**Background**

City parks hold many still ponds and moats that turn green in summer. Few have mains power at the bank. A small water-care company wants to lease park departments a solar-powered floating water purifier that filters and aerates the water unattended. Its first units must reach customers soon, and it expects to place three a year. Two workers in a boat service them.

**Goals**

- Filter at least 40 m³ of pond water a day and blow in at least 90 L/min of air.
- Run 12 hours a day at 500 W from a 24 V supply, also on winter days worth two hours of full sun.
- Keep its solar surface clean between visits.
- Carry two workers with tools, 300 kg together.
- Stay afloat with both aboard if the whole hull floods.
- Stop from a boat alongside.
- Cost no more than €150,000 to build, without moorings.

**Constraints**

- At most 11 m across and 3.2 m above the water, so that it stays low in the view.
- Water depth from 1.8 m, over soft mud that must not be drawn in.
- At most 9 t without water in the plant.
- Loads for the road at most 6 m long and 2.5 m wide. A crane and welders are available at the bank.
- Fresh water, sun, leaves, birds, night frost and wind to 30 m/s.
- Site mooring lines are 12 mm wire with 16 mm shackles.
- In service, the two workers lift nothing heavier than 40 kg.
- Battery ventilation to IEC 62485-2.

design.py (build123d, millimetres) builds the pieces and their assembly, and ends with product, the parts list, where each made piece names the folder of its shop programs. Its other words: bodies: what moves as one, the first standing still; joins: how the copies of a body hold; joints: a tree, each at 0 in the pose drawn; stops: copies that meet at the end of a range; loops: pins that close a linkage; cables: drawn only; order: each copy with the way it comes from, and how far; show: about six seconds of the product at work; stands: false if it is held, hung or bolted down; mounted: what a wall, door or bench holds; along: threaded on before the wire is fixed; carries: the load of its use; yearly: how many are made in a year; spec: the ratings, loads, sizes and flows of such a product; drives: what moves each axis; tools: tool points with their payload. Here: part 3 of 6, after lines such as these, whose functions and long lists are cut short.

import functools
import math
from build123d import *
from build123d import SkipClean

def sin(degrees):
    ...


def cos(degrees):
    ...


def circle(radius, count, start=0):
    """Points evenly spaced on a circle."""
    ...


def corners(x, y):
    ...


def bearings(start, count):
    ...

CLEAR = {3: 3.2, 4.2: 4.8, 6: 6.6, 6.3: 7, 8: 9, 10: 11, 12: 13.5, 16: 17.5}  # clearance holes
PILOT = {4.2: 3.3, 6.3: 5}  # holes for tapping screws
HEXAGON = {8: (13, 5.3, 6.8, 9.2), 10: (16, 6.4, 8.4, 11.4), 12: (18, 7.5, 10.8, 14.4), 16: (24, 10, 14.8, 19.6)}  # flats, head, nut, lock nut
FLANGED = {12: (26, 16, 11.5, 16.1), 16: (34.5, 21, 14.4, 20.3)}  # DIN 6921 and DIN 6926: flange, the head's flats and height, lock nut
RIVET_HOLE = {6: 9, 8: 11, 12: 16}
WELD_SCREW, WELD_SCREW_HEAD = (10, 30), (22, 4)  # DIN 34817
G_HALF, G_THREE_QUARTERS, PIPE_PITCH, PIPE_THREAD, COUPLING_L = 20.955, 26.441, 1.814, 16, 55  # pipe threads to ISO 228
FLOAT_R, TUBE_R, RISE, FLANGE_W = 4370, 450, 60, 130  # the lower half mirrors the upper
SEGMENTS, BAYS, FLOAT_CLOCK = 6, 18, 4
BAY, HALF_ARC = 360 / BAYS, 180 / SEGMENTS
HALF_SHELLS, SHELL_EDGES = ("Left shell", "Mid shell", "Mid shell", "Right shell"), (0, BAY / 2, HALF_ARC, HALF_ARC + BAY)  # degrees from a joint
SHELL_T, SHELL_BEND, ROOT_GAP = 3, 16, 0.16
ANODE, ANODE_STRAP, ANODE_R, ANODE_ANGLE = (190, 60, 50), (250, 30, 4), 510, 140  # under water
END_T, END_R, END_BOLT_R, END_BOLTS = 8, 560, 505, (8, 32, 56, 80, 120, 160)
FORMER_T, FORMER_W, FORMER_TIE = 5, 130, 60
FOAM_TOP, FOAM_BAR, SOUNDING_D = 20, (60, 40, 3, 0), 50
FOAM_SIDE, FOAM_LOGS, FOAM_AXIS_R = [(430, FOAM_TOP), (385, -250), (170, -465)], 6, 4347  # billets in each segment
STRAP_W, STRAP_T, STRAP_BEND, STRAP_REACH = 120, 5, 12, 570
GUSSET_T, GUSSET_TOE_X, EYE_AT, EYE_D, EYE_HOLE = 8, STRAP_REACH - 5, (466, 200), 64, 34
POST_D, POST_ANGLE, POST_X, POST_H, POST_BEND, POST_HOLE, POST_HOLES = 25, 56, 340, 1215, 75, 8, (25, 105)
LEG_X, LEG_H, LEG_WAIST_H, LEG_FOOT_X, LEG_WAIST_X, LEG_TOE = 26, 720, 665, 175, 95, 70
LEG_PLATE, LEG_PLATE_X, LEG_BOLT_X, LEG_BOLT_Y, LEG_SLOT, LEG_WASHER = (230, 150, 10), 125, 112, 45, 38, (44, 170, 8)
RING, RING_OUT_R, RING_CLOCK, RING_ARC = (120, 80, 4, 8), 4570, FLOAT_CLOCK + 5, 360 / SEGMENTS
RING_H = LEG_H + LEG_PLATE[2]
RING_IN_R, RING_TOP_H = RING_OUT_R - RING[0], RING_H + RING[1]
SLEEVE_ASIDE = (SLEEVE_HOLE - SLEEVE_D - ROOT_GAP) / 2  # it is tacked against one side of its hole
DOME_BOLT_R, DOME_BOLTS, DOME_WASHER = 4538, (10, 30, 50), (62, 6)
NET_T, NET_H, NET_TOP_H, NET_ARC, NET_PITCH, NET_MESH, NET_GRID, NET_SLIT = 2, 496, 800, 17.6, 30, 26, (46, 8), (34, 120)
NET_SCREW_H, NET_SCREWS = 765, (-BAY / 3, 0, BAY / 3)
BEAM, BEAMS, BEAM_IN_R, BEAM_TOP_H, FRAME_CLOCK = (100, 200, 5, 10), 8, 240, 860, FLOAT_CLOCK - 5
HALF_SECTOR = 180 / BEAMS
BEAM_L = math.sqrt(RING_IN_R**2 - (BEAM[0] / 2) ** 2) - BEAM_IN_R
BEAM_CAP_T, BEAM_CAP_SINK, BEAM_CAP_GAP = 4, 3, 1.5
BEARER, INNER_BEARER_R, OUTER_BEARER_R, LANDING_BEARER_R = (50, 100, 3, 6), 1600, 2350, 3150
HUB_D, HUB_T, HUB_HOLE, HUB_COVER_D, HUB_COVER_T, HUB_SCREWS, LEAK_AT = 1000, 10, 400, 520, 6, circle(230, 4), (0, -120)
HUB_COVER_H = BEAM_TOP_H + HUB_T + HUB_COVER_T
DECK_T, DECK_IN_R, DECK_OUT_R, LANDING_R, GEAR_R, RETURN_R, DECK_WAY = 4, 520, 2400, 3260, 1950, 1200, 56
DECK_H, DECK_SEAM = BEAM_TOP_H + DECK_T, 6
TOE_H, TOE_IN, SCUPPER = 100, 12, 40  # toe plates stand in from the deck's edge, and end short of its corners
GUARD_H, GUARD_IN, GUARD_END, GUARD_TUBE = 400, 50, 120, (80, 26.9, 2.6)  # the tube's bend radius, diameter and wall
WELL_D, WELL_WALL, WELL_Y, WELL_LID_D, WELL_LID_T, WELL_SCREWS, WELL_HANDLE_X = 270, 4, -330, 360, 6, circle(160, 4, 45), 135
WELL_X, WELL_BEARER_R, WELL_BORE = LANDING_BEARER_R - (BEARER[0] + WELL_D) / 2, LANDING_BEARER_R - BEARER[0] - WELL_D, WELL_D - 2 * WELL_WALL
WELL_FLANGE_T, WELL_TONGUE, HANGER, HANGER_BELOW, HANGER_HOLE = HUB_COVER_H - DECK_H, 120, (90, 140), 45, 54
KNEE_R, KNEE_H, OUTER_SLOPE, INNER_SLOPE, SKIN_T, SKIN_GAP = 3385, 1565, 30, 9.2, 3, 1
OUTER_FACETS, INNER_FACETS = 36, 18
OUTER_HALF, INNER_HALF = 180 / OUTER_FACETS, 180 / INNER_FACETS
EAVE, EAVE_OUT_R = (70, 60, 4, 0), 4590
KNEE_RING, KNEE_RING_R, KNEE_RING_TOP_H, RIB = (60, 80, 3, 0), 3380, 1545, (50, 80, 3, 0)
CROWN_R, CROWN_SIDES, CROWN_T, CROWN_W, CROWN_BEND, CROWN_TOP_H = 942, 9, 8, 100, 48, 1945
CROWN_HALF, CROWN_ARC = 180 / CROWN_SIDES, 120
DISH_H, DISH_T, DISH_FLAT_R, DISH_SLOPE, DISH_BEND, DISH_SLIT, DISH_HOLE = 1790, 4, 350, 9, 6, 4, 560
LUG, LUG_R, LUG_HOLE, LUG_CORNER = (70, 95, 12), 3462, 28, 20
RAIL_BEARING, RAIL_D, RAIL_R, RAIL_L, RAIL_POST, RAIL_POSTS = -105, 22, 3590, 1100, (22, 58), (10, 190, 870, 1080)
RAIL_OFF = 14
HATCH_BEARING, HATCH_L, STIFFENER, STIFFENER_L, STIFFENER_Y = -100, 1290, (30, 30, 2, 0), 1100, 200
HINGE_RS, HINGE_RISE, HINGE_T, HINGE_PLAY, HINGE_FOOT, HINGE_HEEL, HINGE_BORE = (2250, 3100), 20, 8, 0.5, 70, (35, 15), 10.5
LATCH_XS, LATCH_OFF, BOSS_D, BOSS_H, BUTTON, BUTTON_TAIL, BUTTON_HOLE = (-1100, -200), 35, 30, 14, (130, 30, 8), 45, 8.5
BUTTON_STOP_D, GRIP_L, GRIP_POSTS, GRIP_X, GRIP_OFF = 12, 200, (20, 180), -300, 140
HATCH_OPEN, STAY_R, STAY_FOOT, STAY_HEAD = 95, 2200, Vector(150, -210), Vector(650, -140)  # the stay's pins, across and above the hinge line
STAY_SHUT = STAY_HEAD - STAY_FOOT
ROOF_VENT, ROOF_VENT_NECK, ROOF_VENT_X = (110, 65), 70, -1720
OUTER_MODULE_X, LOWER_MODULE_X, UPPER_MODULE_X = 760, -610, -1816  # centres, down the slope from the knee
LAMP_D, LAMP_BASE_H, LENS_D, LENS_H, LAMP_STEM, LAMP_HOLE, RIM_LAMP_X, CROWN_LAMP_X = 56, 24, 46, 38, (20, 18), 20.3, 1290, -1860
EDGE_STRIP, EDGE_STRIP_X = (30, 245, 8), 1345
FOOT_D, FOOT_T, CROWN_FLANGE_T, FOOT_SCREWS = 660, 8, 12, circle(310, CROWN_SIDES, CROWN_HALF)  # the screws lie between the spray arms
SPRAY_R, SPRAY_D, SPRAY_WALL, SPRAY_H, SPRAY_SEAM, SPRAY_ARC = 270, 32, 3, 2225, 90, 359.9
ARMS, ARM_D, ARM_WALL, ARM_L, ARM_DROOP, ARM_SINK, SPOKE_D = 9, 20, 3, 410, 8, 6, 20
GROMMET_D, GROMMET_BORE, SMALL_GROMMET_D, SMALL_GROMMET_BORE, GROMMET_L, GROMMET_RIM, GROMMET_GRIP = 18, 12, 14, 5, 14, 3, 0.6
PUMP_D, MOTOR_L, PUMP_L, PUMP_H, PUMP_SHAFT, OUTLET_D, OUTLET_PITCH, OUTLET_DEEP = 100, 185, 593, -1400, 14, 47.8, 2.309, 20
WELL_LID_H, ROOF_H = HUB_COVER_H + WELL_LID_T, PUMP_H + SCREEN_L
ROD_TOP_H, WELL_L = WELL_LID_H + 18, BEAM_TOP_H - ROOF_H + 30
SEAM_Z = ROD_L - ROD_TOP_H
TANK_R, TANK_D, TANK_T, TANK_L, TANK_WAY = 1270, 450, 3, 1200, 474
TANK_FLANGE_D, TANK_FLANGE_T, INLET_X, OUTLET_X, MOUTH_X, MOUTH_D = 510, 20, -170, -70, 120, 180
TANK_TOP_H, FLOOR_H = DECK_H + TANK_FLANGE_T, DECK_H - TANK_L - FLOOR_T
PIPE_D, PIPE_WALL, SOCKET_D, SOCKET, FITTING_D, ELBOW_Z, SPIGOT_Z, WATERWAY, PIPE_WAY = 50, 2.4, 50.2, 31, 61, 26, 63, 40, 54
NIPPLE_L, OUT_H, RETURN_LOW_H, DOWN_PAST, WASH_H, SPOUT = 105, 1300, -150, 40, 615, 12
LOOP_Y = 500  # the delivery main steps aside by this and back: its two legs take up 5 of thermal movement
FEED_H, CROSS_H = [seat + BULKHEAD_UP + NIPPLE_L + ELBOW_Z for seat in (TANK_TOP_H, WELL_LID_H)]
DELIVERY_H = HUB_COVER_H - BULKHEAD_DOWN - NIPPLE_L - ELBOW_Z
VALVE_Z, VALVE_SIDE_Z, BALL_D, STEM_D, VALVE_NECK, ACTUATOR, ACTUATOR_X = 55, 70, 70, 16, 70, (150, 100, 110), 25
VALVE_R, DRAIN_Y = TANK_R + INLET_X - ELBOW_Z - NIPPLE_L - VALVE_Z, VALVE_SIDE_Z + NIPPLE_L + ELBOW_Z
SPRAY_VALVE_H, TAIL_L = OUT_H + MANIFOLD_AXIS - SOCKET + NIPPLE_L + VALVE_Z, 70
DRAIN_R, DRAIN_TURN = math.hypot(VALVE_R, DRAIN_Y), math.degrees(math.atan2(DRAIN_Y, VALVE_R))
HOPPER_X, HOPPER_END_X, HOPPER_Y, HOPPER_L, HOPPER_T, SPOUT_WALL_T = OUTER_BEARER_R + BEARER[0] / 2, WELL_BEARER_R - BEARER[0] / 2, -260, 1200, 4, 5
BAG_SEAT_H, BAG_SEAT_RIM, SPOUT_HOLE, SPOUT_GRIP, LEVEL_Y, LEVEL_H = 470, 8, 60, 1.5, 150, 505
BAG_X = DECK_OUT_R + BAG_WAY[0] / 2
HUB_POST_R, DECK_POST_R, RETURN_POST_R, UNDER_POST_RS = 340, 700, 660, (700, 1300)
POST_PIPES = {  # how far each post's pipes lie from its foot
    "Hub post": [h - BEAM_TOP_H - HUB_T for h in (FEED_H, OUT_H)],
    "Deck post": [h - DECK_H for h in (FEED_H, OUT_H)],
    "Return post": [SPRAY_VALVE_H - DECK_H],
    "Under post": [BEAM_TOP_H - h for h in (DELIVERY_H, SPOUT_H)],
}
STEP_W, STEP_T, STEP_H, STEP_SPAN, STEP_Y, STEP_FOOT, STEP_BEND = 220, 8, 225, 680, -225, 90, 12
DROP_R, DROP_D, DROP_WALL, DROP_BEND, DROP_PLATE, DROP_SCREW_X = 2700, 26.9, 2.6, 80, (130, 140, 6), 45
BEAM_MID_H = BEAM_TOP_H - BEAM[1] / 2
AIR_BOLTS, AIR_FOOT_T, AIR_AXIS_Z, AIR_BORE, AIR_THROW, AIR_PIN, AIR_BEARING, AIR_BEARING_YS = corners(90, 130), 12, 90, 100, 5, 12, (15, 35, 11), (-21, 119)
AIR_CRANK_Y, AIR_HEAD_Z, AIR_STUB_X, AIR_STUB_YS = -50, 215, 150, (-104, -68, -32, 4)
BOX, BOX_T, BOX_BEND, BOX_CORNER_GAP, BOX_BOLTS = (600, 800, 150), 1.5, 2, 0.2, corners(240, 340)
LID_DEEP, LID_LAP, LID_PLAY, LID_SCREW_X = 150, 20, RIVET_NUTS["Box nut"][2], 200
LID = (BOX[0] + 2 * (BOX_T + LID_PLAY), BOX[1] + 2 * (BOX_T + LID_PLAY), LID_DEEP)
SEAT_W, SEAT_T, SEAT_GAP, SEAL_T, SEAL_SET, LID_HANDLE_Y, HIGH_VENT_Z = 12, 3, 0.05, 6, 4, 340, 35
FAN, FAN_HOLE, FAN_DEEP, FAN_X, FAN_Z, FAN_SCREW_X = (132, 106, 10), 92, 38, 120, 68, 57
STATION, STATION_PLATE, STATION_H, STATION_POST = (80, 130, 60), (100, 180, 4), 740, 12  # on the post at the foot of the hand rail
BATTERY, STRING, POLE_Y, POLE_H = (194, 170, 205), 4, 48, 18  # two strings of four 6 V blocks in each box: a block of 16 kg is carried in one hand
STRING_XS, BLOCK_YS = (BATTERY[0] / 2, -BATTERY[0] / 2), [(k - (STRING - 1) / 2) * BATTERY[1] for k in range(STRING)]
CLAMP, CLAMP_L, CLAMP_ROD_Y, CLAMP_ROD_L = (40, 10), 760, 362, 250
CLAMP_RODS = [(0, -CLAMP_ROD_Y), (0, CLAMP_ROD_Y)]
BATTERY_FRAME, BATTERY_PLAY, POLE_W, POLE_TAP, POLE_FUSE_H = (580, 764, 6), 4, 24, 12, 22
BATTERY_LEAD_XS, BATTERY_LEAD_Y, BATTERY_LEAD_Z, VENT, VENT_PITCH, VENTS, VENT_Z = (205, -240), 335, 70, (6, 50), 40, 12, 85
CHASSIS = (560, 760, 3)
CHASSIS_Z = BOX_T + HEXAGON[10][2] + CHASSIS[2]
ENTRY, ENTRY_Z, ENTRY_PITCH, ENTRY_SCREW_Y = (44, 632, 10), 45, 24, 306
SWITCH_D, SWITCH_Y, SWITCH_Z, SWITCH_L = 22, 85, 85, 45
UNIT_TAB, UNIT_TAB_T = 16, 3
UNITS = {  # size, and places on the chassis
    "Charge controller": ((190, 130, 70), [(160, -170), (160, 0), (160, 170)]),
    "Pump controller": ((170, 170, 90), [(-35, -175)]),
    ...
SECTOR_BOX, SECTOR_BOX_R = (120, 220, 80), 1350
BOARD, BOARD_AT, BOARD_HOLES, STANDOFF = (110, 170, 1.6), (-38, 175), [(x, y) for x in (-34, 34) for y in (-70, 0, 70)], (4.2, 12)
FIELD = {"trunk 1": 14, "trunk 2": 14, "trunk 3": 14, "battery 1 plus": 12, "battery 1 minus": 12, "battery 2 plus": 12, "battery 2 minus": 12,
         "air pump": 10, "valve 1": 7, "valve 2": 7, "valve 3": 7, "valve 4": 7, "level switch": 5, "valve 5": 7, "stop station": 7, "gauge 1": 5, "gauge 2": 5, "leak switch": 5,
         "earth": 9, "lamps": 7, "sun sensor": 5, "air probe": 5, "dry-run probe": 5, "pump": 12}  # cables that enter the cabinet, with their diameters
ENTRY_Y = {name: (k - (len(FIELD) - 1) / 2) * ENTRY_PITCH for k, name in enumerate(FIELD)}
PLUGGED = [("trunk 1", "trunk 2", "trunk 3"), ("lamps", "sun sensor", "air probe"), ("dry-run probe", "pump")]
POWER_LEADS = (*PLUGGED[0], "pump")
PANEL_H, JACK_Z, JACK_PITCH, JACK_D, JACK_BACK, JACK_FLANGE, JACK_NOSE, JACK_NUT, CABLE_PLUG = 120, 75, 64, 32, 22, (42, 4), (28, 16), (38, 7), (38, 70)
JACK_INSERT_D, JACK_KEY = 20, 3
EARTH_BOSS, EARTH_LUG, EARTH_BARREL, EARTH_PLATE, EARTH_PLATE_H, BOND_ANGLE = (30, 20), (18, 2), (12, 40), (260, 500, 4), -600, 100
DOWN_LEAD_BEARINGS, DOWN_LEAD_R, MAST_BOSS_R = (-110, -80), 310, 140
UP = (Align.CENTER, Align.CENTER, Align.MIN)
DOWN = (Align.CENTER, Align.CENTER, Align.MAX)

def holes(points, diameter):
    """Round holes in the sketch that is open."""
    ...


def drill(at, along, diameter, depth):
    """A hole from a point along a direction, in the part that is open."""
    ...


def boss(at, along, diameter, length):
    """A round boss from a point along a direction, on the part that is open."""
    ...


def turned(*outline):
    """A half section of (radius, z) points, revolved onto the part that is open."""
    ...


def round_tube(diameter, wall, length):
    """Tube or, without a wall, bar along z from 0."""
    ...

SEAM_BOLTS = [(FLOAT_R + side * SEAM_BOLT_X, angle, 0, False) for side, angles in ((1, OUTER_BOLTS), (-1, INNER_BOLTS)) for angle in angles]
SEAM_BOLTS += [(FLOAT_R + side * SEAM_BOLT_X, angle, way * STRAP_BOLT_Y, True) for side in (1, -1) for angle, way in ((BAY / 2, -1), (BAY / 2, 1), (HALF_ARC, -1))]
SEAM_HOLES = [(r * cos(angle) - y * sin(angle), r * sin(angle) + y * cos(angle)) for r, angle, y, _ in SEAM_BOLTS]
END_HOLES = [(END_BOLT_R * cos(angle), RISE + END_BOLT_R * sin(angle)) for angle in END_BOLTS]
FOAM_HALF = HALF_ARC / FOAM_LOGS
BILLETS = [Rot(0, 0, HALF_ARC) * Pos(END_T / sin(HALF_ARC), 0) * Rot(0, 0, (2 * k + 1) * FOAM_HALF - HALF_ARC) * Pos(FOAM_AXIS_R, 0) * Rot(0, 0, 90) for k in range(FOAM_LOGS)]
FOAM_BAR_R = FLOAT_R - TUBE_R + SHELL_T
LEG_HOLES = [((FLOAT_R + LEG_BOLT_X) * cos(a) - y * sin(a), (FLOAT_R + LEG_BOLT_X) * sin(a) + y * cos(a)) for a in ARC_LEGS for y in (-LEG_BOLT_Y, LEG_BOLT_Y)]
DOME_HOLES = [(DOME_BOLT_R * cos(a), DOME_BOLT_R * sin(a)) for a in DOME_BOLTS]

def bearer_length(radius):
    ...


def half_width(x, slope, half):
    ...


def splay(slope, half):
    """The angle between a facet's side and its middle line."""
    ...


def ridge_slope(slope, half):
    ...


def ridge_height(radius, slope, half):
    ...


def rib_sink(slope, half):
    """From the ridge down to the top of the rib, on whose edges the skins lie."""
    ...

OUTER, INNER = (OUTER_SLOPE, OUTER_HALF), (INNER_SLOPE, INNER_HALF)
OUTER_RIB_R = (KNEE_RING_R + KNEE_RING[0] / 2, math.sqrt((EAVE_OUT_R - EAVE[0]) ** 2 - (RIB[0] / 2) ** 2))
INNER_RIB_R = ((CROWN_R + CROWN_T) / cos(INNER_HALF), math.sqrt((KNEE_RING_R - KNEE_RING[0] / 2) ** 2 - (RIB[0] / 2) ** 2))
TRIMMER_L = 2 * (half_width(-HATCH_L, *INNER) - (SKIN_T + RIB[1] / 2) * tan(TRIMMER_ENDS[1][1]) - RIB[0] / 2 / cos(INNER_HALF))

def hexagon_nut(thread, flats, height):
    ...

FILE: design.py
def make_air_pump_case():
    """Foot, crankcase, motor housing, head, inlet filter and an outlet rail with four G 1/2 stubs and their check valves."""
    with BuildPart() as case:
        with BuildSketch():
            RectangleRounded(2 * AIR_BOLTS[2][0] + 40, 2 * AIR_BOLTS[2][1] + 40, 20)
            holes(AIR_BOLTS, CLEAR[10])
        extrude(amount=AIR_FOOT_T)
        with Locations((0, AIR_CRANK_Y, 0)):
            Box(120, 84, 160, align=UP)
        with Locations((0, 100, 0)):
            Box(60, 30, AIR_AXIS_Z, align=UP)
        boss((0, -10, AIR_AXIS_Z), (0, 1, 0), 110, 170)
        boss((0, AIR_CRANK_Y, 150), (0, 0, 1), AIR_BORE + 30, AIR_HEAD_Z - 135)
        boss((-60, AIR_CRANK_Y, AIR_HEAD_Z - 10), (-1, 0, 0), 46, 70)
        boss((40, AIR_CRANK_Y, AIR_HEAD_Z), (1, 0, 0), 24, 60)
        boss((100, AIR_STUB_YS[0] - 16, AIR_HEAD_Z), (0, 1, 0), 34, AIR_STUB_YS[-1] - AIR_STUB_YS[0] + 32)
        for y in AIR_STUB_YS:
            boss((100, y, AIR_HEAD_Z), (1, 0, 0), G_HALF, AIR_STUB_X - 100)
            drill((100, y, AIR_HEAD_Z), (1, 0, 0), 14, AIR_STUB_X - 100)
        drill((100, AIR_STUB_YS[0] - 10, AIR_HEAD_Z), (0, 1, 0), 22, AIR_STUB_YS[-1] - AIR_STUB_YS[0] + 20)
        drill((0, AIR_CRANK_Y, AIR_HEAD_Z), (1, 0, 0), 14, 100)
        drill((0, AIR_CRANK_Y, AIR_HEAD_Z - 10), (-1, 0, 0), 14, 130)
        drill((0, AIR_CRANK_Y, 170), (0, 0, 1), AIR_BORE + 0.1, AIR_HEAD_Z - 160)
        drill((0, AIR_CRANK_Y, 120), (0, 0, 1), 16.1, 60)
        with Locations((0, AIR_CRANK_Y - 4, AIR_AXIS_Z)):
            Box(104, 64, 100, mode=Mode.SUBTRACT)
        drill((0, AIR_BEARING_YS[0] + AIR_BEARING[2], AIR_AXIS_Z), (0, 1, 0), 100, AIR_BEARING_YS[1] - AIR_BEARING_YS[0] - AIR_BEARING[2])
        drill((0, -30, AIR_AXIS_Z), (0, 1, 0), AIR_BEARING[1], 30 + AIR_BEARING_YS[1] + AIR_BEARING[2])
        drill((0, 0, AIR_AXIS_Z), (0, 1, 0), AIR_BEARING[0] + 2, 140)
        drill((0, 134, AIR_AXIS_Z), (0, 1, 0), 102, 22)
        for x, z in circle(34, 12) + circle(16, 6):
            drill((x, 150, AIR_AXIS_Z + z), (0, 1, 0), 8, 12)
    return case.part


def make_air_pump_stator():
    with BuildPart() as stator:
        turned((27, 20), (50, 20), (50, 90), (27, 90))
        for low, high in ((5, 20), (90, 105)):
            turned((30, low), (44, low), (44, high), (30, high))
    return stator.part


def make_air_pump_bearing():
    """Sealed ball bearing 6202."""
    return round_tube(AIR_BEARING[1], (AIR_BEARING[1] - AIR_BEARING[0] - 0.06) / 2, AIR_BEARING[2])


def make_air_pump_rotor():
    """Along z: crank pin, counterweight, shaft, magnet and cooling fan."""
    first, last = AIR_BEARING_YS[0] + AIR_BEARING[2] + 0.05, AIR_BEARING_YS[1] - 0.05
    with BuildPart() as rotor:
        boss((AIR_THROW, 0, AIR_CRANK_Y - 8), (0, 0, 1), AIR_PIN, 20)
        boss((-AIR_THROW, 0, AIR_CRANK_Y + 12), (0, 0, 1), 56, 12)
        boss((0, 0, AIR_CRANK_Y + 12), (0, 0, 1), AIR_BEARING[0], 190)
        boss((0, 0, first), (0, 0, 1), 20, last - first)
        boss((0, 0, 20), (0, 0, 1), 52, 70)
        boss((0, 0, 150), (0, 0, 1), 96, 3)
        with Locations((0, 0, 137)):
            with PolarLocations(30, 8):
                Box(34, 2, 13, align=UP)
    return rotor.part


def make_air_pump_diaphragm():
    """Diaphragm plate, rod and yoke; the rubber rim is left off"""
    with BuildPart() as diaphragm:
        Box(50, 16, 34)
        boss((0, 0, 15), (0, 0, 1), 16, 80)
        boss((0, 0, 92), (0, 0, 1), AIR_BORE, 8)
        Box(AIR_PIN + 2 * AIR_THROW + 4, 16, AIR_PIN + 0.1, mode=Mode.SUBTRACT)
    return diaphragm.part


# ---------------------------------------------------------------- boxes and electrics
# Cut-outs in a tray's walls: (wall, along it, above the floor's underside, diameter or (width, height)). Walls 0 to 3 face +x, +y, -x, -y.

LID_PILOTS = [(wall, u, BOX[2] - LID_LAP / 2, RIVET_HOLE[6]) for wall in (1, 3) for u in (-LID_SCREW_X, LID_SCREW_X)]
LID_CUTS = [(wall, u, LID_DEEP - LID_LAP / 2, CLEAR[6]) for wall in (1, 3) for u in (-LID_SCREW_X, LID_SCREW_X)]
BATTERY_CUTS = LID_PILOTS + [(1, -x, BATTERY_LEAD_Z, GROMMET_D) for x in BATTERY_LEAD_XS]
LOW_VENTS, HIGH_VENTS = [[(wall, (k - (VENTS - 1) / 2) * VENT_PITCH, z, VENT) for wall in (0, 2) for k in range(VENTS)] for z in (VENT_Z, HIGH_VENT_Z)]
BATTERY_CUTS += LOW_VENTS + [(0, BATTERY_LEAD_Y, BATTERY_LEAD_Z, SWITCH_D + 0.3)]
CABINET_CUTS = LID_PILOTS + [(2, -y, ENTRY_Z, GROMMET_D) for y in ENTRY_Y.values()]
CABINET_CUTS += [cut for side in (1, -1) for cut in ((2, side * ENTRY_SCREW_Y, ENTRY_Z, PILOT[4.2]), (0, side * SWITCH_Y, SWITCH_Z, SWITCH_D + 0.3))]
CABINET_CUTS += [(wall, u + off, FAN_Z, size) for wall, u in ((1, -FAN_X), (3, FAN_X)) for off, size in ((0, FAN_HOLE), (-FAN_SCREW_X, PILOT[4.2]), (FAN_SCREW_X, PILOT[4.2]))]
CABINET_FLOOR = [(xy, CLEAR[10]) for xy in BOX_BOLTS]
BATTERY_FLOOR = CABINET_FLOOR + [(xy, CLEAR[8]) for xy in CLAMP_RODS]


def tray(size, cuts, floor_holes=()):
    """A pan folded from one sheet, standing on z = 0. The welds that shut its corners are left off"""
    bend = BOX_BEND + BOX_T
    with BuildPart() as pan:
        with BuildSketch():
            Rectangle(size[0] - 2 * bend, size[1] - 2 * bend)
            for xy, diameter in floor_holes:
                holes([xy], diameter)
        extrude(amount=BOX_T)
        for wall in range(4):
            out, wide, turn = size[wall % 2] / 2, size[1 - wall % 2], Rot(0, 0, 90 * wall)
            with BuildSketch(Plane(turn * Plane.XZ.location)):
                with Locations((out - bend, bend)):
                    Circle(bend)
                    Circle(BOX_BEND, mode=Mode.SUBTRACT)
                    Rectangle(bend, bend, align=(Align.MIN, Align.MAX), mode=Mode.INTERSECT)
            extrude(amount=wide / 2 - bend, both=True)
            with BuildSketch(Plane(turn * Plane.YZ.offset(out).location)):
                with Locations((0, bend)):
                    Rectangle(wide - 2 * (BOX_T + BOX_CORNER_GAP), size[2] - bend, align=(Align.CENTER, Align.MIN))
                wall_cuts(cuts, wall)
            extrude(amount=-BOX_T)
    return pan.part


def wall_cuts(cuts, wall):
    """Holes and vent slots of one wall, in the sketch that is open."""
    for side, u, z, size in cuts:
        if side == wall and isinstance(size, tuple):
            with Locations((u, z)):
                SlotOverall(size[1], size[0], rotation=90, mode=Mode.SUBTRACT)
        elif side == wall:
            holes([(u, z)], size)


def make_battery_box():
    return tray(BOX, BATTERY_CUTS, BATTERY_FLOOR)


def make_cabinet():
    return tray(BOX, CABINET_CUTS, CABINET_FLOOR)


def make_box_lid():
    """Hydrogen leaves by 70 cm2 of slots right under its roof, above the poles and the fuse; IEC 62485-2 asks for 27."""
    return tray(LID, LID_CUTS + HIGH_VENTS)


def make_cabinet_lid():
    return tray(LID, LID_CUTS)


def lid_frame(thickness):
    length, width = [side - 2 * (BOX_T + SEAT_GAP) for side in LID[:2]]
    with BuildPart() as frame:
        with BuildSketch():
            RectangleRounded(length, width, 1)
            RectangleRounded(length - 2 * SEAT_W, width - 2 * SEAT_W, 5, mode=Mode.SUBTRACT)
        extrude(amount=thickness)
    return frame.part

def make_lid_seat():
    """Inside a lid's skirt: it carries the lid on the box's rim, with the screw holes in line. The walls are drawn onto it before their corners are welded."""
    return lid_frame(SEAT_T)


def make_lid_seal():
    """Soft EPDM sponge, which the lid's weight presses onto the rim."""
    return lid_frame(SEAL_T)


def make_outlet_filter():
    """Louvres and a spigot. The filter mat is left off"""
    with BuildPart() as grille:
        with BuildSketch():
            RectangleRounded(*FAN[:2], 6)
            with GridLocations(0, 12, 1, 5):
                Rectangle(62, 9, mode=Mode.SUBTRACT)
            holes([(-FAN_SCREW_X, 0), (FAN_SCREW_X, 0)], CLEAR[4.2])
        extrude(amount=FAN[2])
        with Locations((0, 0, -10)):
            add(round_tube(FAN_HOLE - 1, 2, 10))
    return grille.part


def make_filter_fan():
    """The same grille with a fan behind it. Its blades are left off"""
    with BuildPart() as fan:
        add(make_outlet_filter())
        with Locations((0, 0, -FAN_DEEP)):
            add(round_tube(FAN_HOLE - 1, 2, FAN_DEEP))
            Cylinder(18, 25, align=UP)
            Box(FAN_HOLE - 3, 6, 3, align=UP)
    return fan.part


def make_battery():
    """Its plus pole is toward +y. The carrying strap is left off"""
    with BuildPart() as battery:
        with BuildSketch():
            RectangleRounded(*BATTERY[:2], 10)
        extrude(amount=BATTERY[2])
        with Locations(*[(0, side * POLE_Y, BATTERY[2]) for side in (1, -1)]):
            Box(POLE_W, POLE_W, POLE_H, align=UP)
        for side in (1, -1):
            drill((0, side * POLE_Y, BATTERY[2] + POLE_H), (0, 0, -1), 8, POLE_TAP)
    return battery.part


def make_pole_fuse():
    with BuildPart() as fuse:
        Box(POLE_W, POLE_W, POLE_FUSE_H, align=UP)
        Cylinder(4, POLE_TAP - 2, align=DOWN)
    return fuse.part


def make_pole_cap():
    """Shrouds a pole. Its lead leaves toward +y."""
    with BuildPart() as cap:
        with Locations((0, 0, 1 - POLE_H)):
            Box(POLE_W + 6, POLE_W + 6, POLE_H + 12, align=UP)
        with Locations((0, 3)):
            Box(POLE_W + 1, POLE_W + 7, POLE_H, align=DOWN, mode=Mode.SUBTRACT)
        Cylinder(4, POLE_TAP - 2, align=DOWN)
    return cap.part


def make_battery_frame():
    """Keeps the blocks from sliding."""
    with BuildPart() as frame:
        with BuildSketch():
            RectangleRounded(*BATTERY_FRAME[:2], 10)
            RectangleRounded(len(STRING_XS) * BATTERY[0] + BATTERY_PLAY, STRING * BATTERY[1] + BATTERY_PLAY, 8, mode=Mode.SUBTRACT)
            for xy, diameter in BATTERY_FLOOR:
                holes([xy], diameter)
        extrude(amount=BATTERY_FRAME[2])
    return frame.part


def make_battery_clamp():
    with BuildPart() as bar:
        Box(CLAMP_L, *CLAMP, align=(Align.MIN, Align.CENTER, Align.CENTER))
        with Locations(*[(CLAMP_L / 2 + side * CLAMP_ROD_Y, 0) for side in (1, -1)]):
            Cylinder(CLEAR[8] / 2, 2 * CLAMP[1], mode=Mode.SUBTRACT)
    return bar.part


def tab_holes(size):
    return [(0, side * (size[1] + UNIT_TAB) / 2) for side in (1, -1)]


UNIT_SCREWS = [(x + u, y + v) for size, places in UNITS.values() for x, y in places for u, v in tab_holes(size)]
STANDOFFS = [(BOARD_AT[0] + x, BOARD_AT[1] + y) for x, y in BOARD_HOLES]


def make_chassis():
    with BuildPart() as plate:
        with BuildSketch():
            RectangleRounded(*CHASSIS[:2], 10)
            holes(BOX_BOLTS, CLEAR[10])
            holes(UNIT_SCREWS, PILOT[4.2])
            holes(STANDOFFS, STANDOFF[0])
        extrude(amount=CHASSIS[2])
    return plate.part


def unit(size, grooves=0):
    """A bought electrical unit on two screw tabs; grooves are its cooling fins or the gaps between its terminals."""
    with BuildPart() as housing:
        with BuildSketch():
            Rectangle(min(size[0], 40), size[1] + 2 * UNIT_TAB)
            holes(tab_holes(size), CLEAR[4.2])
        extrude(amount=UNIT_TAB_T)
        with BuildSketch():
            RectangleRounded(*size[:2], 4)
        extrude(amount=size[2])
        if grooves:
            with Locations((size[0] / 4, 0, size[2])):
                with GridLocations(0, size[1] / (grooves + 1), 1, grooves):
                    Box(size[0] / 2, 5, size[2] / 2, mode=Mode.SUBTRACT)
    return housing.part


def make_charge_controller():
    return unit(UNITS["Charge controller"][0], 9)


def make_pump_controller():
    return unit(UNITS["Pump controller"][0], 11)


def make_contactor():
    return unit(UNITS["Contactor"][0], 1)


def make_main_fuse():
    return unit(UNITS["Main fuse"][0])


def make_earth_fault_breaker():
    return unit(UNITS["Earth fault breaker"][0], 3)


def make_terminal_strip():
    return unit(UNITS["Terminal strip"][0], len(FIELD) - 1)


def make_sector_box():
    return unit(SECTOR_BOX)


def make_cable_entry():
    with BuildPart() as plate:
        with BuildSketch():
            RectangleRounded(*ENTRY[:2], 8)
            holes([(0, -ENTRY_SCREW_Y), (0, ENTRY_SCREW_Y)], CLEAR[4.2])
        extrude(amount=ENTRY[2])
        for name, diameter in FIELD.items():
            boss((0, ENTRY_Y[name], 0), (0, 0, -1), GROMMET_D - 0.6, 4)
            drill((0, ENTRY_Y[name], -4), (0, 0, 1), diameter + 0.5, 2 * ENTRY[2])
    return plate.part


def grommet(hole, bore, over=GROMMET_GRIP):
    grip = (hole + over) / 2
    with BuildPart() as bush:
        turned((bore / 2, -GROMMET_L), (hole / 2 - 1, -GROMMET_L), (grip, 2 - GROMMET_L), (grip, 0), (hole / 2 + GROMMET_RIM, 0), (hole / 2 + GROMMET_RIM, GROMMET_RIM), (bore / 2, GROMMET_RIM))
    return bush.part


def make_grommet():
    return grommet(GROMMET_D, GROMMET_BORE)


def make_small_grommet():
    return grommet(SMALL_GROMMET_D, SMALL_GROMMET_BORE)


def make_stop_button():
    with BuildPart() as button:
        turned((0, -SWITCH_L), (SWITCH_D / 2, -SWITCH_L), (SWITCH_D / 2, 0), (15, 0), (15, 12), (9, 12), (9, 20), (20, 20), (20, 27), (12, 32), (0, 32))
    return button.part


def make_isolator():
    with BuildPart() as isolator:
        turned((0, -SWITCH_L), (SWITCH_D / 2, -SWITCH_L), (SWITCH_D / 2, 0), (30, 0), (30, 10), (0, 10))
        Box(14, 56, 34, align=UP)
    return isolator.part


def make_battery_switch():
    return make_isolator()


def make_station_plate():
    with BuildPart() as plate:
        with BuildSketch():
            RectangleRounded(*STATION_PLATE[:2], 10)
            holes(tab_holes(STATION), 4)
        extrude(amount=STATION_PLATE[2])
    return plate.part


def make_stop_station():
    """A mushroom stop button and a key reset, within reach of a boat."""
    with BuildPart() as station:
        add(unit(STATION))
        for side in (1, -1):
            boss((0, side * STATION[1] / 4, STATION[2]), (0, 0, 1), 28, 14)
        boss((0, STATION[1] / 4, STATION[2] + 14), (0, 0, 1), 40, 12)
        fillet(station.edges().sort_by(Axis.Z)[-1], 6)
    return station.part


def make_switch_nut():
    return hexagon_nut(SWITCH_D, 28, 6)


def jack_xs(count):
    return [(k - (count - 1) / 2) * JACK_PITCH for k in range(count)]


def socket_plate(count):
    with BuildPart() as plate:
        with BuildSketch() as outline:
            Rectangle(count * JACK_PITCH + 10, PANEL_H, align=(Align.CENTER, Align.MIN))
            fillet(outline.vertices().group_by(Axis.Y)[-1], 20)
            holes([(x, JACK_Z) for x in jack_xs(count)], JACK_D + 0.6)
        extrude(amount=DECK_T)
    return plate.part


def make_dome_socket_plate():
    return socket_plate(len(PLUGGED[0]))


def make_well_socket_plate():
    return socket_plate(len(PLUGGED[2]))


def keyed_insert(play):
    with BuildSketch() as section:
        Circle(JACK_INSERT_D / 2 + play)
        Rectangle(JACK_KEY + 2 * play, (JACK_INSERT_D + JACK_KEY) / 2 + play, align=(Align.CENTER, Align.MIN))
    return section.sketch


def make_panel_socket():
    """A threaded nose round a keyed recess. Its contacts are left off"""
    with BuildPart() as jack:
        Cylinder(JACK_D / 2, JACK_BACK, align=DOWN)
        Cylinder(JACK_FLANGE[0] / 2, JACK_FLANGE[1], align=UP)
        boss((0, 0, JACK_FLANGE[1]), (0, 0, 1), *JACK_NOSE)
        extrude(Pos(0, 0, JACK_FLANGE[1]) * keyed_insert(0.1), JACK_NOSE[1], mode=Mode.SUBTRACT)
    return jack.part


def make_cable_plug():
    """Keyed insert, body and cable gland. The coupling ring that turns on it is drawn in one with it"""
    ring, length = CABLE_PLUG[0] / 2, CABLE_PLUG[1]
    with BuildPart() as plug:
        turned((0, 0), (ring, 0), (ring, 22), (ring - 3, 22), (ring - 3, length - 18), (12, length - 14), (12, length), (0, length))
        drill((0, 0, 0), (0, 0, 1), *JACK_NOSE)
        extrude(Pos(0, 0, 2) * keyed_insert(0), JACK_NOSE[1])
    return plug.part


def make_socket_nut():
    return hexagon_nut(JACK_D, *JACK_NUT)


def make_earth_boss():
    """Tapped M8, and welded to steel. The same in aluminium is the bonding boss."""
    return round_tube(EARTH_BOSS[0], EARTH_BOSS[0] / 2 - 4, EARTH_BOSS[1])


def make_bonding_boss():
    return make_earth_boss()


def make_earth_lug():
    with BuildPart() as lug:
        with BuildSketch():
            SlotCenterPoint((EARTH_LUG[0] / 2, 0), (0, 0), EARTH_LUG[0])
            holes([(0, 0)], 8.4)
        extrude(amount=EARTH_LUG[1])
        boss((EARTH_LUG[0], 0, EARTH_BARREL[0] / 2 + 0.5), (1, 0, 0), EARTH_BARREL[0], EARTH_BARREL[1] - EARTH_LUG[0])
    return lug.part


def make_earth_plate():
    """The electrode: 0.26 m2 of bare stainless steel, on the well tube."""
    with BuildPart() as plate:
        with BuildSketch() as outline:
            Rectangle(*EARTH_PLATE[:2], align=(Align.MIN, Align.CENTER))
            fillet(outline.vertices().group_by(Axis.X)[-1], 20)
        extrude(amount=EARTH_PLATE[2])
    return plate.part


def make_control_board():
    with BuildPart() as board:
        with BuildSketch():
            Rectangle(*BOARD[:2])
            holes(BOARD_HOLES, CLEAR[3])
        extrude(amount=BOARD[2])
    return board.part


# ---------------------------------------------------------------- standard parts


def make_bolt(thread, length):
    flats, head = HEXAGON[thread][:2]
    with BuildPart() as bolt:
        with BuildSketch():
            RegularPolygon(flats / 2, 6, major_radius=False)
        extrude(amount=head)
        Cylinder(thread / 2, length, align=DOWN)
    return bolt.part


def make_deck_bolt():
    with BuildPart() as screw:
        Cylinder(WELD_SCREW_HEAD[0] / 2, WELD_SCREW_HEAD[1], align=UP)
        Cylinder(WELD_SCREW[0] / 2, WELD_SCREW[1], align=DOWN)
    return screw.part


def make_nut(thread):
    return hexagon_nut(thread, HEXAGON[thread][0], HEXAGON[thread][2])


def make_lock_nut(thread):
    flats, _, height, collar = HEXAGON[thread]
    with BuildPart() as nut:
        add(make_nut(thread))
        turned((thread / 2, height), (0.47 * flats, height), (0.4 * flats, collar), (thread / 2, collar))
    return nut.part


def flanged_hexagon(thread, flats, height):
    flange = FLANGED[thread][0] / 2
    with BuildPart() as head:
        with BuildSketch():
            RegularPolygon(flats / 2, 6, major_radius=False)
        extrude(amount=height)
        Cylinder(flange, 0.2 * thread, align=UP)
    return head.part


def make_flange_bolt(thread, length):
    with BuildPart() as bolt:
        add(flanged_hexagon(thread, *FLANGED[thread][1:3]))
        Cylinder(thread / 2, length, align=DOWN)
    return bolt.part


def make_flange_nut(thread):
    with BuildPart() as nut:
        add(flanged_hexagon(thread, HEXAGON[thread][0], FLANGED[thread][3]))
        Hole(thread / 2)
    return nut.part


def make_rivet_nut(thread, length, head):
    """With a closed end. Its knurl and the bulge that setting raises behind the wall are left off"""
    with BuildPart() as nut:
        Cylinder(RIVET_HOLE[thread] / 2, length, align=DOWN)
        if head:
            Cylinder(RIVET_HOLE[thread] / 2 + 2, head, align=UP)
        drill((0, 0, head), (0, 0, -1), thread, head + length - 2)
    return nut.part


def make_pan_screw(thread, length):
    """With a blunt lead, type F, if it cuts its own thread."""
    head, high, point = 0.95 * thread, 0.82 * thread, 0.55 * thread * (thread in PILOT)
    with BuildPart() as screw:
        tip = [(0.3 * thread, -length), (thread / 2, point - length)] if point else [(thread / 2, -length)]
        turned((0, -length), *tip, (thread / 2, 0), (head, 0), (head, 0.6 * high), (0.65 * head, high), (0, high))
        with Locations(Pos(0, 0, high), Pos(0, 0, high) * Rot(0, 0, 90)):
            Box(0.9 * thread, 0.2 * thread, high, mode=Mode.SUBTRACT)
    return screw.part


def make_rod(thread, length):
    with BuildPart() as rod:
        Cylinder(thread / 2, length, align=DOWN)
    return rod.part


def make_wave_washer():
    return round_tube(16, 3.8, 0.5)


def make_standoff():
    return round_tube(STANDOFF[0], 0.6, STANDOFF[1])


# ---------------------------------------------------------------- places

FLIP, ALONG_X, ACROSS = Rot(180, 0, 0), Rot(0, 90, 0), Plane.YZ.location


def spot(bearing, radius=0, height=0):
    """A place with x outward, y along the ring and z up."""
    return Rot(0, 0, bearing - 90) * Pos(radius, 0, SEAM_Z + height)


def on_edge(thickness):
    """Stands a plate in the xz plane."""
    return Rot(90, 0, 0) * Pos(0, 0, -thickness / 2)


def facing(at, along):
    return Plane(at, z_dir=along).location


def elbow_at(at, first, second):
    """The place of an elbow whose pipes leave it in these two directions."""
    return Plane(at, x_dir=-Vector(first), z_dir=-Vector(second)).location


def facet(bearing, tier):
    return spot(bearing, KNEE_R, KNEE_H) * Rot(0, tier[0], 0)


def ridge(bearing, radius, tier):
    return spot(bearing, radius, ridge_height(radius, *tier)) * Rot(0, ridge_slope(*tier), 0)


def rib(bearing, radius, tier):
    return Pos(0, 0, -(rib_sink(*tier) + RIB[1] / 2) / cos(ridge_slope(*tier))) * ridge(bearing, radius, tier)


def facet_side(bearing, x, side, tier=INNER):
    return facet(bearing, tier) * Pos(x, side * half_width(x, *tier)) * Rot(0, 0, side * splay(*tier))


def each(places, *offsets):
    return [place * off for place in places for off in offsets]


def nuts(bolts, grip):
    return each(bolts, Pos(0, 0, -grip) * FLIP)


def lying(points, z):
    return [Pos(x, y, z) for x, y in points]


JOINTS, LEGS = bearings(FLOAT_CLOCK + HALF_ARC, SEGMENTS), bearings(FLOAT_CLOCK, BAYS)
SEGMENT_ENDS = [(spot(b), spot(b + 2 * HALF_ARC)) for b in JOINTS]
HALVES = [place for start, end in SEGMENT_ENDS for place in (start, end * FLIP)]  # upper and lower in turn
SEAM_SEATS = [(start * Pos(x, y) if side > 0 else end * Pos(x, -y), strapped) for start, end in SEGMENT_ENDS for side in (1, -1) for (x, y), (*_, strapped) in zip(SEAM_HOLES, SEAM_BOLTS)]
STRAPS, ARCS = [spot(b, FLOAT_R) for b in LEGS], [spot(b) for b in bearings(RING_CLOCK, SEGMENTS)]
MOORED = range(0, BAYS, BAYS // 3)
DECK_BEARINGS, TANK_BEARINGS = bearings(FRAME_CLOCK - 90, 4), bearings(FRAME_CLOCK - 45, 4)
BEAM_PLACES = [spot(b, BEAM_IN_R, BEAM_MID_H) for b in bearings(FRAME_CLOCK - 90 + HALF_SECTOR, BEAMS)]
CABINET, FRONT_BOX, AIR_PUMP, REAR_BOX = [spot(b, GEAR_R, DECK_H) for b in DECK_BEARINGS]
BATTERY_BOXES, BOXES = [FRONT_BOX, REAR_BOX], [CABINET, FRONT_BOX, REAR_BOX]
HUB, LANDING, MAST, RETURN = spot(FRAME_CLOCK), spot(DECK_BEARINGS[0]), spot(90), spot(DECK_BEARINGS[2], 0, SPRAY_VALVE_H)
WELL, DELIVERY = LANDING * Pos(WELL_X, WELL_Y), LANDING * Pos(WELL_X, 0)
# The deck's free edges, with x along each and y inward
DECK_EDGES = [spot(b, DECK_OUT_R, DECK_H) * Rot(0, 0, 90) for b in DECK_BEARINGS[1:] + TANK_BEARINGS]
LANDING_EDGES = [LANDING * Pos(LANDING_R, 0, DECK_H) * Rot(0, 0, 90)]
SIDE_EDGES = [spot(DECK_BEARINGS[0] + side * HALF_SECTOR, (DECK_OUT_R + LANDING_R) / 2 / cos(HALF_SECTOR), DECK_H) * Rot(0, 0, turn) for side, turn in ((-1, 0), (1, 180))]
TOE, GUARD = Pos(0, TOE_IN) * on_edge(DECK_T), Pos(0, GUARD_IN)
PUMP, AIR_SHAFT = WELL * Pos(0, 0, PUMP_H), AIR_PUMP * Pos(0, 0, AIR_AXIS_Z) * Rot(-90, 0, 0)
TANKS = [spot(b, TANK_R) for b in TANK_BEARINGS]
MOUTHS = each(TANKS, Pos(MOUTH_X, 0))
VALVES = [spot(b, VALVE_R, FEED_H) for b in TANK_BEARINGS] + [RETURN * Plane((0, 0, 0), x_dir=(0, 0, -1), z_dir=(0, -1, 0)).location]
BALLS = VALVES[:4] + [VALVES[4] * Rot(0, 0, 90)]  # the spray valve stands at its other end: filtrate to the outfall
MANIFOLDS = [spot(TANK_BEARINGS[0], 0, FEED_H), spot(TANK_BEARINGS[0], 0, OUT_H) * Rot(0, 180, 0), spot(TANK_BEARINGS[0] + DRAIN_TURN, 0, WASH_H)]
# Tank connectors: each filter's inlet and outlet, then hub cover, well lid and well flange
BULKHEADS = each(TANKS, *lying([(INLET_X, 0), (OUTLET_X, 0)], TANK_TOP_H)) + [HUB * Pos(0, 0, HUB_COVER_H), WELL * Pos(0, 0, WELL_LID_H), DELIVERY * Pos(0, 0, HUB_COVER_H)]
BULKHEAD_GRIPS = [TANK_FLANGE_T] * 2 * len(TANKS) + [HUB_COVER_T, WELL_LID_T, WELL_FLANGE_T + DECK_T]
ELBOWS = each(TANKS, Pos(INLET_X, 0, FEED_H)) + each(TANKS, Pos(OUTLET_X, 0, OUT_H)) + [RETURN * Pos(RETURN_R, 0)]
DRAINS = each(VALVES[:4], Pos(0, DRAIN_Y) * Rot(0, 0, 90))
MAIN = LANDING * Pos(0, 0, DELIVERY_H)
# From the well to the hub: two on the cross pipe, then the main's far corner, the hub's, and the two of its middle leg
DELIVERY_ELBOWS = [WELL * Pos(0, 0, CROSS_H) * Rot(0, 0, -90), DELIVERY * Pos(0, 0, CROSS_H) * Rot(0, 0, 90)]
DELIVERY_ELBOWS += each([MAIN], elbow_at((WELL_X, LOOP_Y), (-1, 0), (0, -1)), Rot(0, 180, 0), elbow_at((WELL_X / 2, 0), (-1, 0), (0, 1)), elbow_at((WELL_X / 2, LOOP_Y), (1, 0), (0, -1)))
FROST_TAIL = MAIN * Pos(WELL_X, 0, -ELBOW_Z) * FLIP
WASH_ELBOWS = [spot(b + DRAIN_TURN, DRAIN_R, WASH_H) * FLIP for b in TANK_BEARINGS]
HOPPER, SLUDGE, STEP = LANDING * Pos(HOPPER_X, HOPPER_Y, BAG_SEAT_H), LANDING * Pos(BAG_X, HOPPER_Y), LANDING * Pos(WELL_X, STEP_Y, DECK_H)
POST_FEET = {  # plumb under or over their pipes, with x along them
    "Hub post": [spot(b, HUB_POST_R, BEAM_TOP_H + HUB_T) for b in TANK_BEARINGS],
    "Deck post": [spot(b, DECK_POST_R, DECK_H) for b in TANK_BEARINGS],
    "Return post": [spot(DECK_BEARINGS[2], RETURN_POST_R, DECK_H) * Rot(0, 0, 180)],
    "Under post": [LANDING * Pos(r, 0, BEAM_TOP_H) * FLIP for r in UNDER_POST_RS],
}
U_BOLTS = [foot * Pos(0, 0, z) * Rot(-90, 0, 0) for name, feet in POST_FEET.items() for foot in feet for z in POST_PIPES[name]]
# Socket plates: the origin is at the foot of the face that the plugs go into
PANELS = [LANDING * Plane((1250, y, DECK_H), x_dir=(0, -1, 0), z_dir=(-1, 0, 0)).location for y in (-370, 370)] + [LANDING * Pos(WELL_X, 360, DECK_H) * Rot(90, 0, 0)]
JACKS = {name: panel * Pos(hand * x, JACK_Z) for panel, names, hand in zip(PANELS, PLUGGED, (-1, -1, 1)) for name, x in zip(names, jack_xs(len(names)))}
POWER_JACKS, SIGNAL_JACKS = [[place for name, place in JACKS.items() if (name in POWER_LEADS) == power] for power in (True, False)]
# Earth points: z out of the work, and x the way that the lead leaves
BOND_Y = END_T + EARTH_BOSS[1] + EARTH_BARREL[0] / 2
FLOAT_EARTHS = [spot(b, FLOAT_R, RISE) * Plane((END_BOLT_R * cos(BOND_ANGLE), END_T, END_BOLT_R * sin(BOND_ANGLE)), x_dir=(0, 0, 1), z_dir=(0, 1, 0)).location for b in JOINTS]
RING_EARTHS = [spot(b, RING_OUT_R - RING[0] / 2, RING_H) * Pos(0, BOND_Y) * Rot(0, 180, 0) for b in JOINTS]
HUB_EARTHS = [spot(b, DOWN_LEAD_R, BEAM_TOP_H + HUB_T) * Rot(0, 0, 180) for b in DOWN_LEAD_BEARINGS]
MAST_EARTH = spot(DOWN_LEAD_BEARINGS[0], MAST_BOSS_R, DISH_H) * FLIP
DOME_EARTH = spot(DOWN_LEAD_BEARINGS[1], DOWN_LEAD_R, DISH_H - DISH_T - CROWN_FLANGE_T) * Rot(0, 180, 0)
DECK_EARTH = CABINET * Pos(-BOX[0] / 2 - 260, ENTRY_Y["earth"])
STEEL_EARTHS, ALUMINIUM_EARTHS = [*RING_EARTHS, *HUB_EARTHS, DECK_EARTH, MAST_EARTH], [*FLOAT_EARTHS, DOME_EARTH]
SPRAY_ELBOW = RETURN * Plane((0, 0, VALVE_Z + SPIGOT_Z), x_dir=(0, 0, 1), z_dir=(0, -1, 0)).location
TAIL = SPRAY_ELBOW * Pos(0, 0, -ELBOW_Z) * FLIP
DROP_PLATES = each(BEAM_PLACES[::2], Pos(DROP_R - BEAM_IN_R, BEAM[0] / 2) * Rot(-90, 0, 0))
DROPS = each(BEAM_PLACES[::2], Pos(DROP_R - BEAM_IN_R, BEAM[0] / 2 + DROP_PLATE[2] + DROP_D / 2))

PAIRS, SINGLES = bearings(0, INNER_FACETS // 2), bearings(2 * INNER_HALF, INNER_FACETS // 2)
LAMP_BEARINGS = bearings(HATCH_BEARING % 120, 3)
PLAIN_SINGLES = [b for b in SINGLES if b not in LAMP_BEARINGS]
OUTER_RIBS, INNER_RIBS = bearings(-OUTER_HALF, BAYS), bearings(-INNER_HALF, BAYS)
HATCH, HATCH_NO = facet(HATCH_BEARING, INNER), round(HATCH_BEARING / BAY) % BAYS
MODULES = [facet(b, OUTER) * Pos(OUTER_MODULE_X, 0) for b in bearings(0, OUTER_FACETS)]
MODULES += [facet(b, INNER) * Pos(LOWER_MODULE_X, 0) for b in bearings(0, INNER_FACETS)] + [facet(b, INNER) * Pos(UPPER_MODULE_X, 0) for b in PAIRS]
LAMPS = [ridge(b, (KNEE_R + RIM_LAMP_X * cos(OUTER_SLOPE)) / cos(OUTER_HALF), OUTER) for b in bearings(OUTER_HALF, BAYS)]
LAMPS += [facet(b, INNER) * Pos(CROWN_LAMP_X, 0) for b in LAMP_BEARINGS]
*HINGES, STAY = [ridge(HATCH_BEARING - INNER_HALF, r, INNER) * Pos(0, 0, HINGE_RISE) * ACROSS for r in (*HINGE_RS, STAY_R)]
HINGE_SPAN = 3 * HINGE_T + 2 * HINGE_PLAY
STAY_PINS = [STAY * Pos(pin) * Rot(0, 0, STAY_SHUT.get_angle(Vector(1, 0)) + turn) for pin, turn in ((STAY_FOOT, 0), (STAY_HEAD, 180))]
STAY_FORK = each([STAY], Pos(0, 0, -HINGE_SPAN / 2), Pos(0, 0, HINGE_SPAN / 2 - HINGE_T))
GRIP = facet_side(HATCH_BEARING, GRIP_X, 1) * Pos(0, -GRIP_OFF)
LATCHES = [facet_side(HATCH_BEARING + BAY, x, -1) * Pos(0, LATCH_OFF) for x in LATCH_XS]
RAIL = facet_side(RAIL_BEARING + OUTER_HALF, (RAIL_R - KNEE_R) / cos(OUTER_SLOPE), -1, OUTER) * Pos(0, RAIL_OFF)
SECTOR_RIBS = (2, 8, 14)
SPRAY = MAST * Pos(0, 0, SPRAY_H)
ARM_PLACES = [SPRAY * Rot(0, 0, a) * Pos(SPRAY_R, 0) * Rot(0, 90 + ARM_DROOP, 0) * Pos(0, 0, SPRAY_D / 2 - ARM_SINK) for a in bearings(-90, ARMS)]
ENTRY_PLACE = CABINET * Plane((-BOX[0] / 2, 0, ENTRY_Z), x_dir=(0, 0, 1), z_dir=(-1, 0, 0)).location
SWITCHES = [CABINET * Pos(BOX[0] / 2, side * SWITCH_Y, SWITCH_Z) * ALONG_X for side in (1, -1)]
BATTERY_SWITCHES = each(BATTERY_BOXES, Pos(BOX[0] / 2, BATTERY_LEAD_Y, BATTERY_LEAD_Z) * ALONG_X)
GRILLES = [CABINET * Pos(FAN_X, side * BOX[1] / 2, FAN_Z) * Rot(-side * 90, 0, 0) for side in (1, -1)]
STOP_STATION = STRAPS[STATION_POST] * Pos(POST_X + POST_D / 2 + STATION_PLATE[2], 0, STATION_H) * ALONG_X
LID_TOP_Z = BOX[2] - LID_LAP + LID_DEEP
BOARD_Z = CHASSIS_Z - CHASSIS[2] + STANDOFF[1]
CLAMP_TOP_Z, POLE_TOP_Z = BOX_T + BATTERY[2] + CLAMP[1], BOX_T + BATTERY[2] + POLE_H
NET_SEATS = [spot(b + BAY / 2 + off, RING_OUT_R, NET_SCREW_H) * ALONG_X for b in LEGS for off in NET_SCREWS]
LID_SEATS = each(BOXES, *[facing((x, y, BOX[2] - LID_LAP / 2), (0, y, 0)) for x, y in corners(LID_SCREW_X, BOX[1] / 2)])
DROP_SEATS = each(DROP_PLATES, *lying([(-DROP_SCREW_X, 0), (DROP_SCREW_X, 0)], 0))


def bearer(bearing, radius):
    return spot(bearing, radius, BEAM_TOP_H - BEARER[1] / 2) * Pos(0, bearer_length(radius) / 2) * Rot(0, 0, -90)


PLACES = {
    **{name: each(HALVES, *[Rot(0, 0, edge) for edge, kind in zip(SHELL_EDGES, HALF_SHELLS) if kind == name]) for name in HALF_SHELLS},
    "End plate": [end * flip * Pos(FLOAT_R, side * way * END_T / 2) * on_edge(END_T) for ends in SEGMENT_ENDS for flip, way in ((Pos(), 1), (FLIP, -1)) for end, side in zip(ends, (1, -1))],
    "Former": [spot(b + BAY / 2 + k * BAY, FLOAT_R) * on_edge(FORMER_T) for b in JOINTS for k in range(BAYS // SEGMENTS)],
    "Sounding core": each(HALVES[::2], BILLETS[0]),
    "Foam core": each(HALVES[::2], *BILLETS[1:]),
    "Foam bar": each(HALVES[::2], *[Rot(0, 0, (2 * k + 1) * FOAM_HALF) * Pos(FOAM_BAR_R + ROOT_GAP / 2, 0, FOAM_TOP + FOAM_BAR[1] / 2) for k in range(FOAM_LOGS)]),

    "Anode": [spot(b, FLOAT_R, -RISE) * Pos(0, END_T) * Rot(-90, 0, 0) * Rot(0, 0, ANODE_ANGLE - 90) * Pos(0, ANODE_R) for b in JOINTS],
    "Seam bolt": [seat * Pos(0, 0, SHELL_T) for seat, strapped in SEAM_SEATS if not strapped],
    "Seam nut": [seat * Pos(0, 0, -SHELL_T) * FLIP for seat, strapped in SEAM_SEATS if not strapped],
    "Strap bolt": [seat * Pos(0, 0, SHELL_T + STRAP_T) for seat, strapped in SEAM_SEATS if strapped],
    "Strap nut": [seat * Pos(0, 0, -SHELL_T) * FLIP for seat, strapped in SEAM_SEATS if strapped],
    "Joint bolt": [spot(b, FLOAT_R) * Pos(x, -END_T, side * z) * Rot(90, 0, 0) for b in JOINTS for side in (1, -1) for x, z in END_HOLES],
    "Strap": STRAPS,
    "Eye gusset": each(STRAPS, on_edge(GUSSET_T)),
    "Mooring gusset": [STRAPS[k] * Rot(0, 0, 180) * on_edge(GUSSET_T) for k in MOORED],
    "Post": STRAPS,
    "Station plate": [STOP_STATION * Pos(0, 0, -STATION_PLATE[2])],
    "Stop station": [STOP_STATION],
    "Station screw": each([STOP_STATION], *lying(tab_holes(STATION), UNIT_TAB_T)),
    "Leg rib": each(STRAPS, Pos(LEG_X, 0) * ACROSS),
    "Leg web": each(STRAPS, on_edge(GUSSET_T)),
    "Leg plate": each(STRAPS, Pos(LEG_PLATE_X, 0, LEG_H)),
    "Leg washer": each(STRAPS, Pos(LEG_BOLT_X, 0, RING_TOP_H)),
    "Leg bolt": each(STRAPS, *lying([(LEG_BOLT_X, -LEG_BOLT_Y), (LEG_BOLT_X, LEG_BOLT_Y)], RING_TOP_H + LEG_WASHER[2])),
    "Ring beam": each(ARCS, Pos(0, 0, RING_H + RING[1] / 2)),
    "Beam sleeve": each(each(ARCS, Pos(SLEEVE_ASIDE, 0)), *lying(LEG_HOLES + DOME_HOLES, RING_H)),
    "Drop beam": BEAM_PLACES[::2],
    "Radial beam": BEAM_PLACES[1::2],
    "Beam cap": each(each(BEAM_PLACES, Pos(0, 0, -BEAM_CAP_GAP / 2)), Pos(BEAM_CAP_SINK + BEAM_CAP_T, 0) * Rot(0, -90, 0), Pos(BEAM_L - BEAM_CAP_SINK - BEAM_CAP_T, 0) * ALONG_X),
    "Inner bearer": [bearer(b, INNER_BEARER_R) for b in DECK_BEARINGS + TANK_BEARINGS],
    "Outer bearer": [bearer(b, OUTER_BEARER_R) for b in DECK_BEARINGS + TANK_BEARINGS],
    "Landing bearer": [bearer(DECK_BEARINGS[0], LANDING_BEARER_R)],
    "Well bearer": [bearer(DECK_BEARINGS[0], WELL_BEARER_R)],
    "Well tube": [WELL * Pos(0, 0, BEAM_TOP_H - WELL_L)],
    "Well flange": [WELL * Pos(0, 0, DECK_H)],
    "Pipe hanger": [MAIN * Pos(r + BEARER[0] / 2, LOOP_Y) * ACROSS for r in (INNER_BEARER_R, OUTER_BEARER_R)],
    "Hub plate": each([HUB], Pos(0, 0, BEAM_TOP_H - BEAM[1] - HUB_T), Pos(0, 0, BEAM_TOP_H)),
    "Hub cover": [HUB * Pos(0, 0, HUB_COVER_H - HUB_COVER_T)],
    "Deck plate": [spot(b, 0, BEAM_TOP_H) for b in DECK_BEARINGS],
    "Landing": [spot(DECK_BEARINGS[0], 0, BEAM_TOP_H)],
    "Filter deck": [spot(b, 0, BEAM_TOP_H) for b in TANK_BEARINGS],
    "Toe plate": each(DECK_EDGES, TOE),
    "Landing toe plate": each(LANDING_EDGES, TOE),
    "Side toe plate": each(SIDE_EDGES, TOE),
    "Guard rail": each(DECK_EDGES, GUARD),
    "Landing rail": each(LANDING_EDGES, GUARD),
    "Side rail": each(SIDE_EDGES, GUARD),
    "Guard net": [spot(b + BAY / 2, 0, NET_H) for b in LEGS],
    "Net nut": NET_SEATS,
    "Net screw": each(NET_SEATS, Pos(0, 0, NET_T)),
    "Eave ring": each(ARCS, Pos(0, 0, RING_TOP_H + EAVE[1] / 2)),
    "Eave sleeve": each(ARCS, *lying(DOME_HOLES, RING_TOP_H)),
    "Dome washer": each(ARCS, *[seat * FLIP for seat in lying(DOME_HOLES, RING_H)]),
    "Dome bolt": each(ARCS, *[seat * FLIP for seat in lying(DOME_HOLES, RING_H - DOME_WASHER[1])]),
    "Knee ring": [spot(b, 0, KNEE_RING_TOP_H - KNEE_RING[1] / 2) for b in bearings(0, SEGMENTS)],
    "Crown ring": [spot(b, 0, CROWN_TOP_H - CROWN_W) for b in range(0, 360, CROWN_ARC)],
    "Crown dish": [spot(0, 0, DISH_H)],
    "Crown flange": [spot(0, 0, DISH_H - DISH_T - CROWN_FLANGE_T)],
    "Outer rib": [rib(b, OUTER_RIB_R[0], OUTER) for b in OUTER_RIBS],
    "Left inner rib": [rib(b, INNER_RIB_R[0], INNER) for b in INNER_RIBS[::2]],
    "Right inner rib": [rib(b, INNER_RIB_R[0], INNER) for b in INNER_RIBS[1::2]],
    "Hatch trimmer": [HATCH * Pos(-HATCH_L, TRIMMER_L / 2, -SKIN_T - RIB[1] / 2) * Rot(0, 0, -90)],
    "Lifting lug": [ridge(b, LUG_R, OUTER) * Pos(0, 0, -rib_sink(*OUTER)) * on_edge(LUG[2]) for b in OUTER_RIBS],
    "Outer skin": [facet(b, OUTER) for b in bearings(0, BAYS)],
    "Pair skin": [facet(b, INNER) for b in PAIRS],
    "Single skin": [facet(b, INNER) for b in PLAIN_SINGLES],
    "Lamp skin": [facet(b, INNER) for b in LAMP_BEARINGS[:2]],
    "Hatch head skin": [HATCH],
    "Roof vent": [HATCH * Pos(ROOF_VENT_X, 0)],
    "Edge strip": [ridge(b, (KNEE_R + EDGE_STRIP_X * cos(OUTER_SLOPE)) / cos(OUTER_HALF), OUTER) for b in bearings(-OUTER_HALF, OUTER_FACETS)],
    "Hatch": [HATCH],
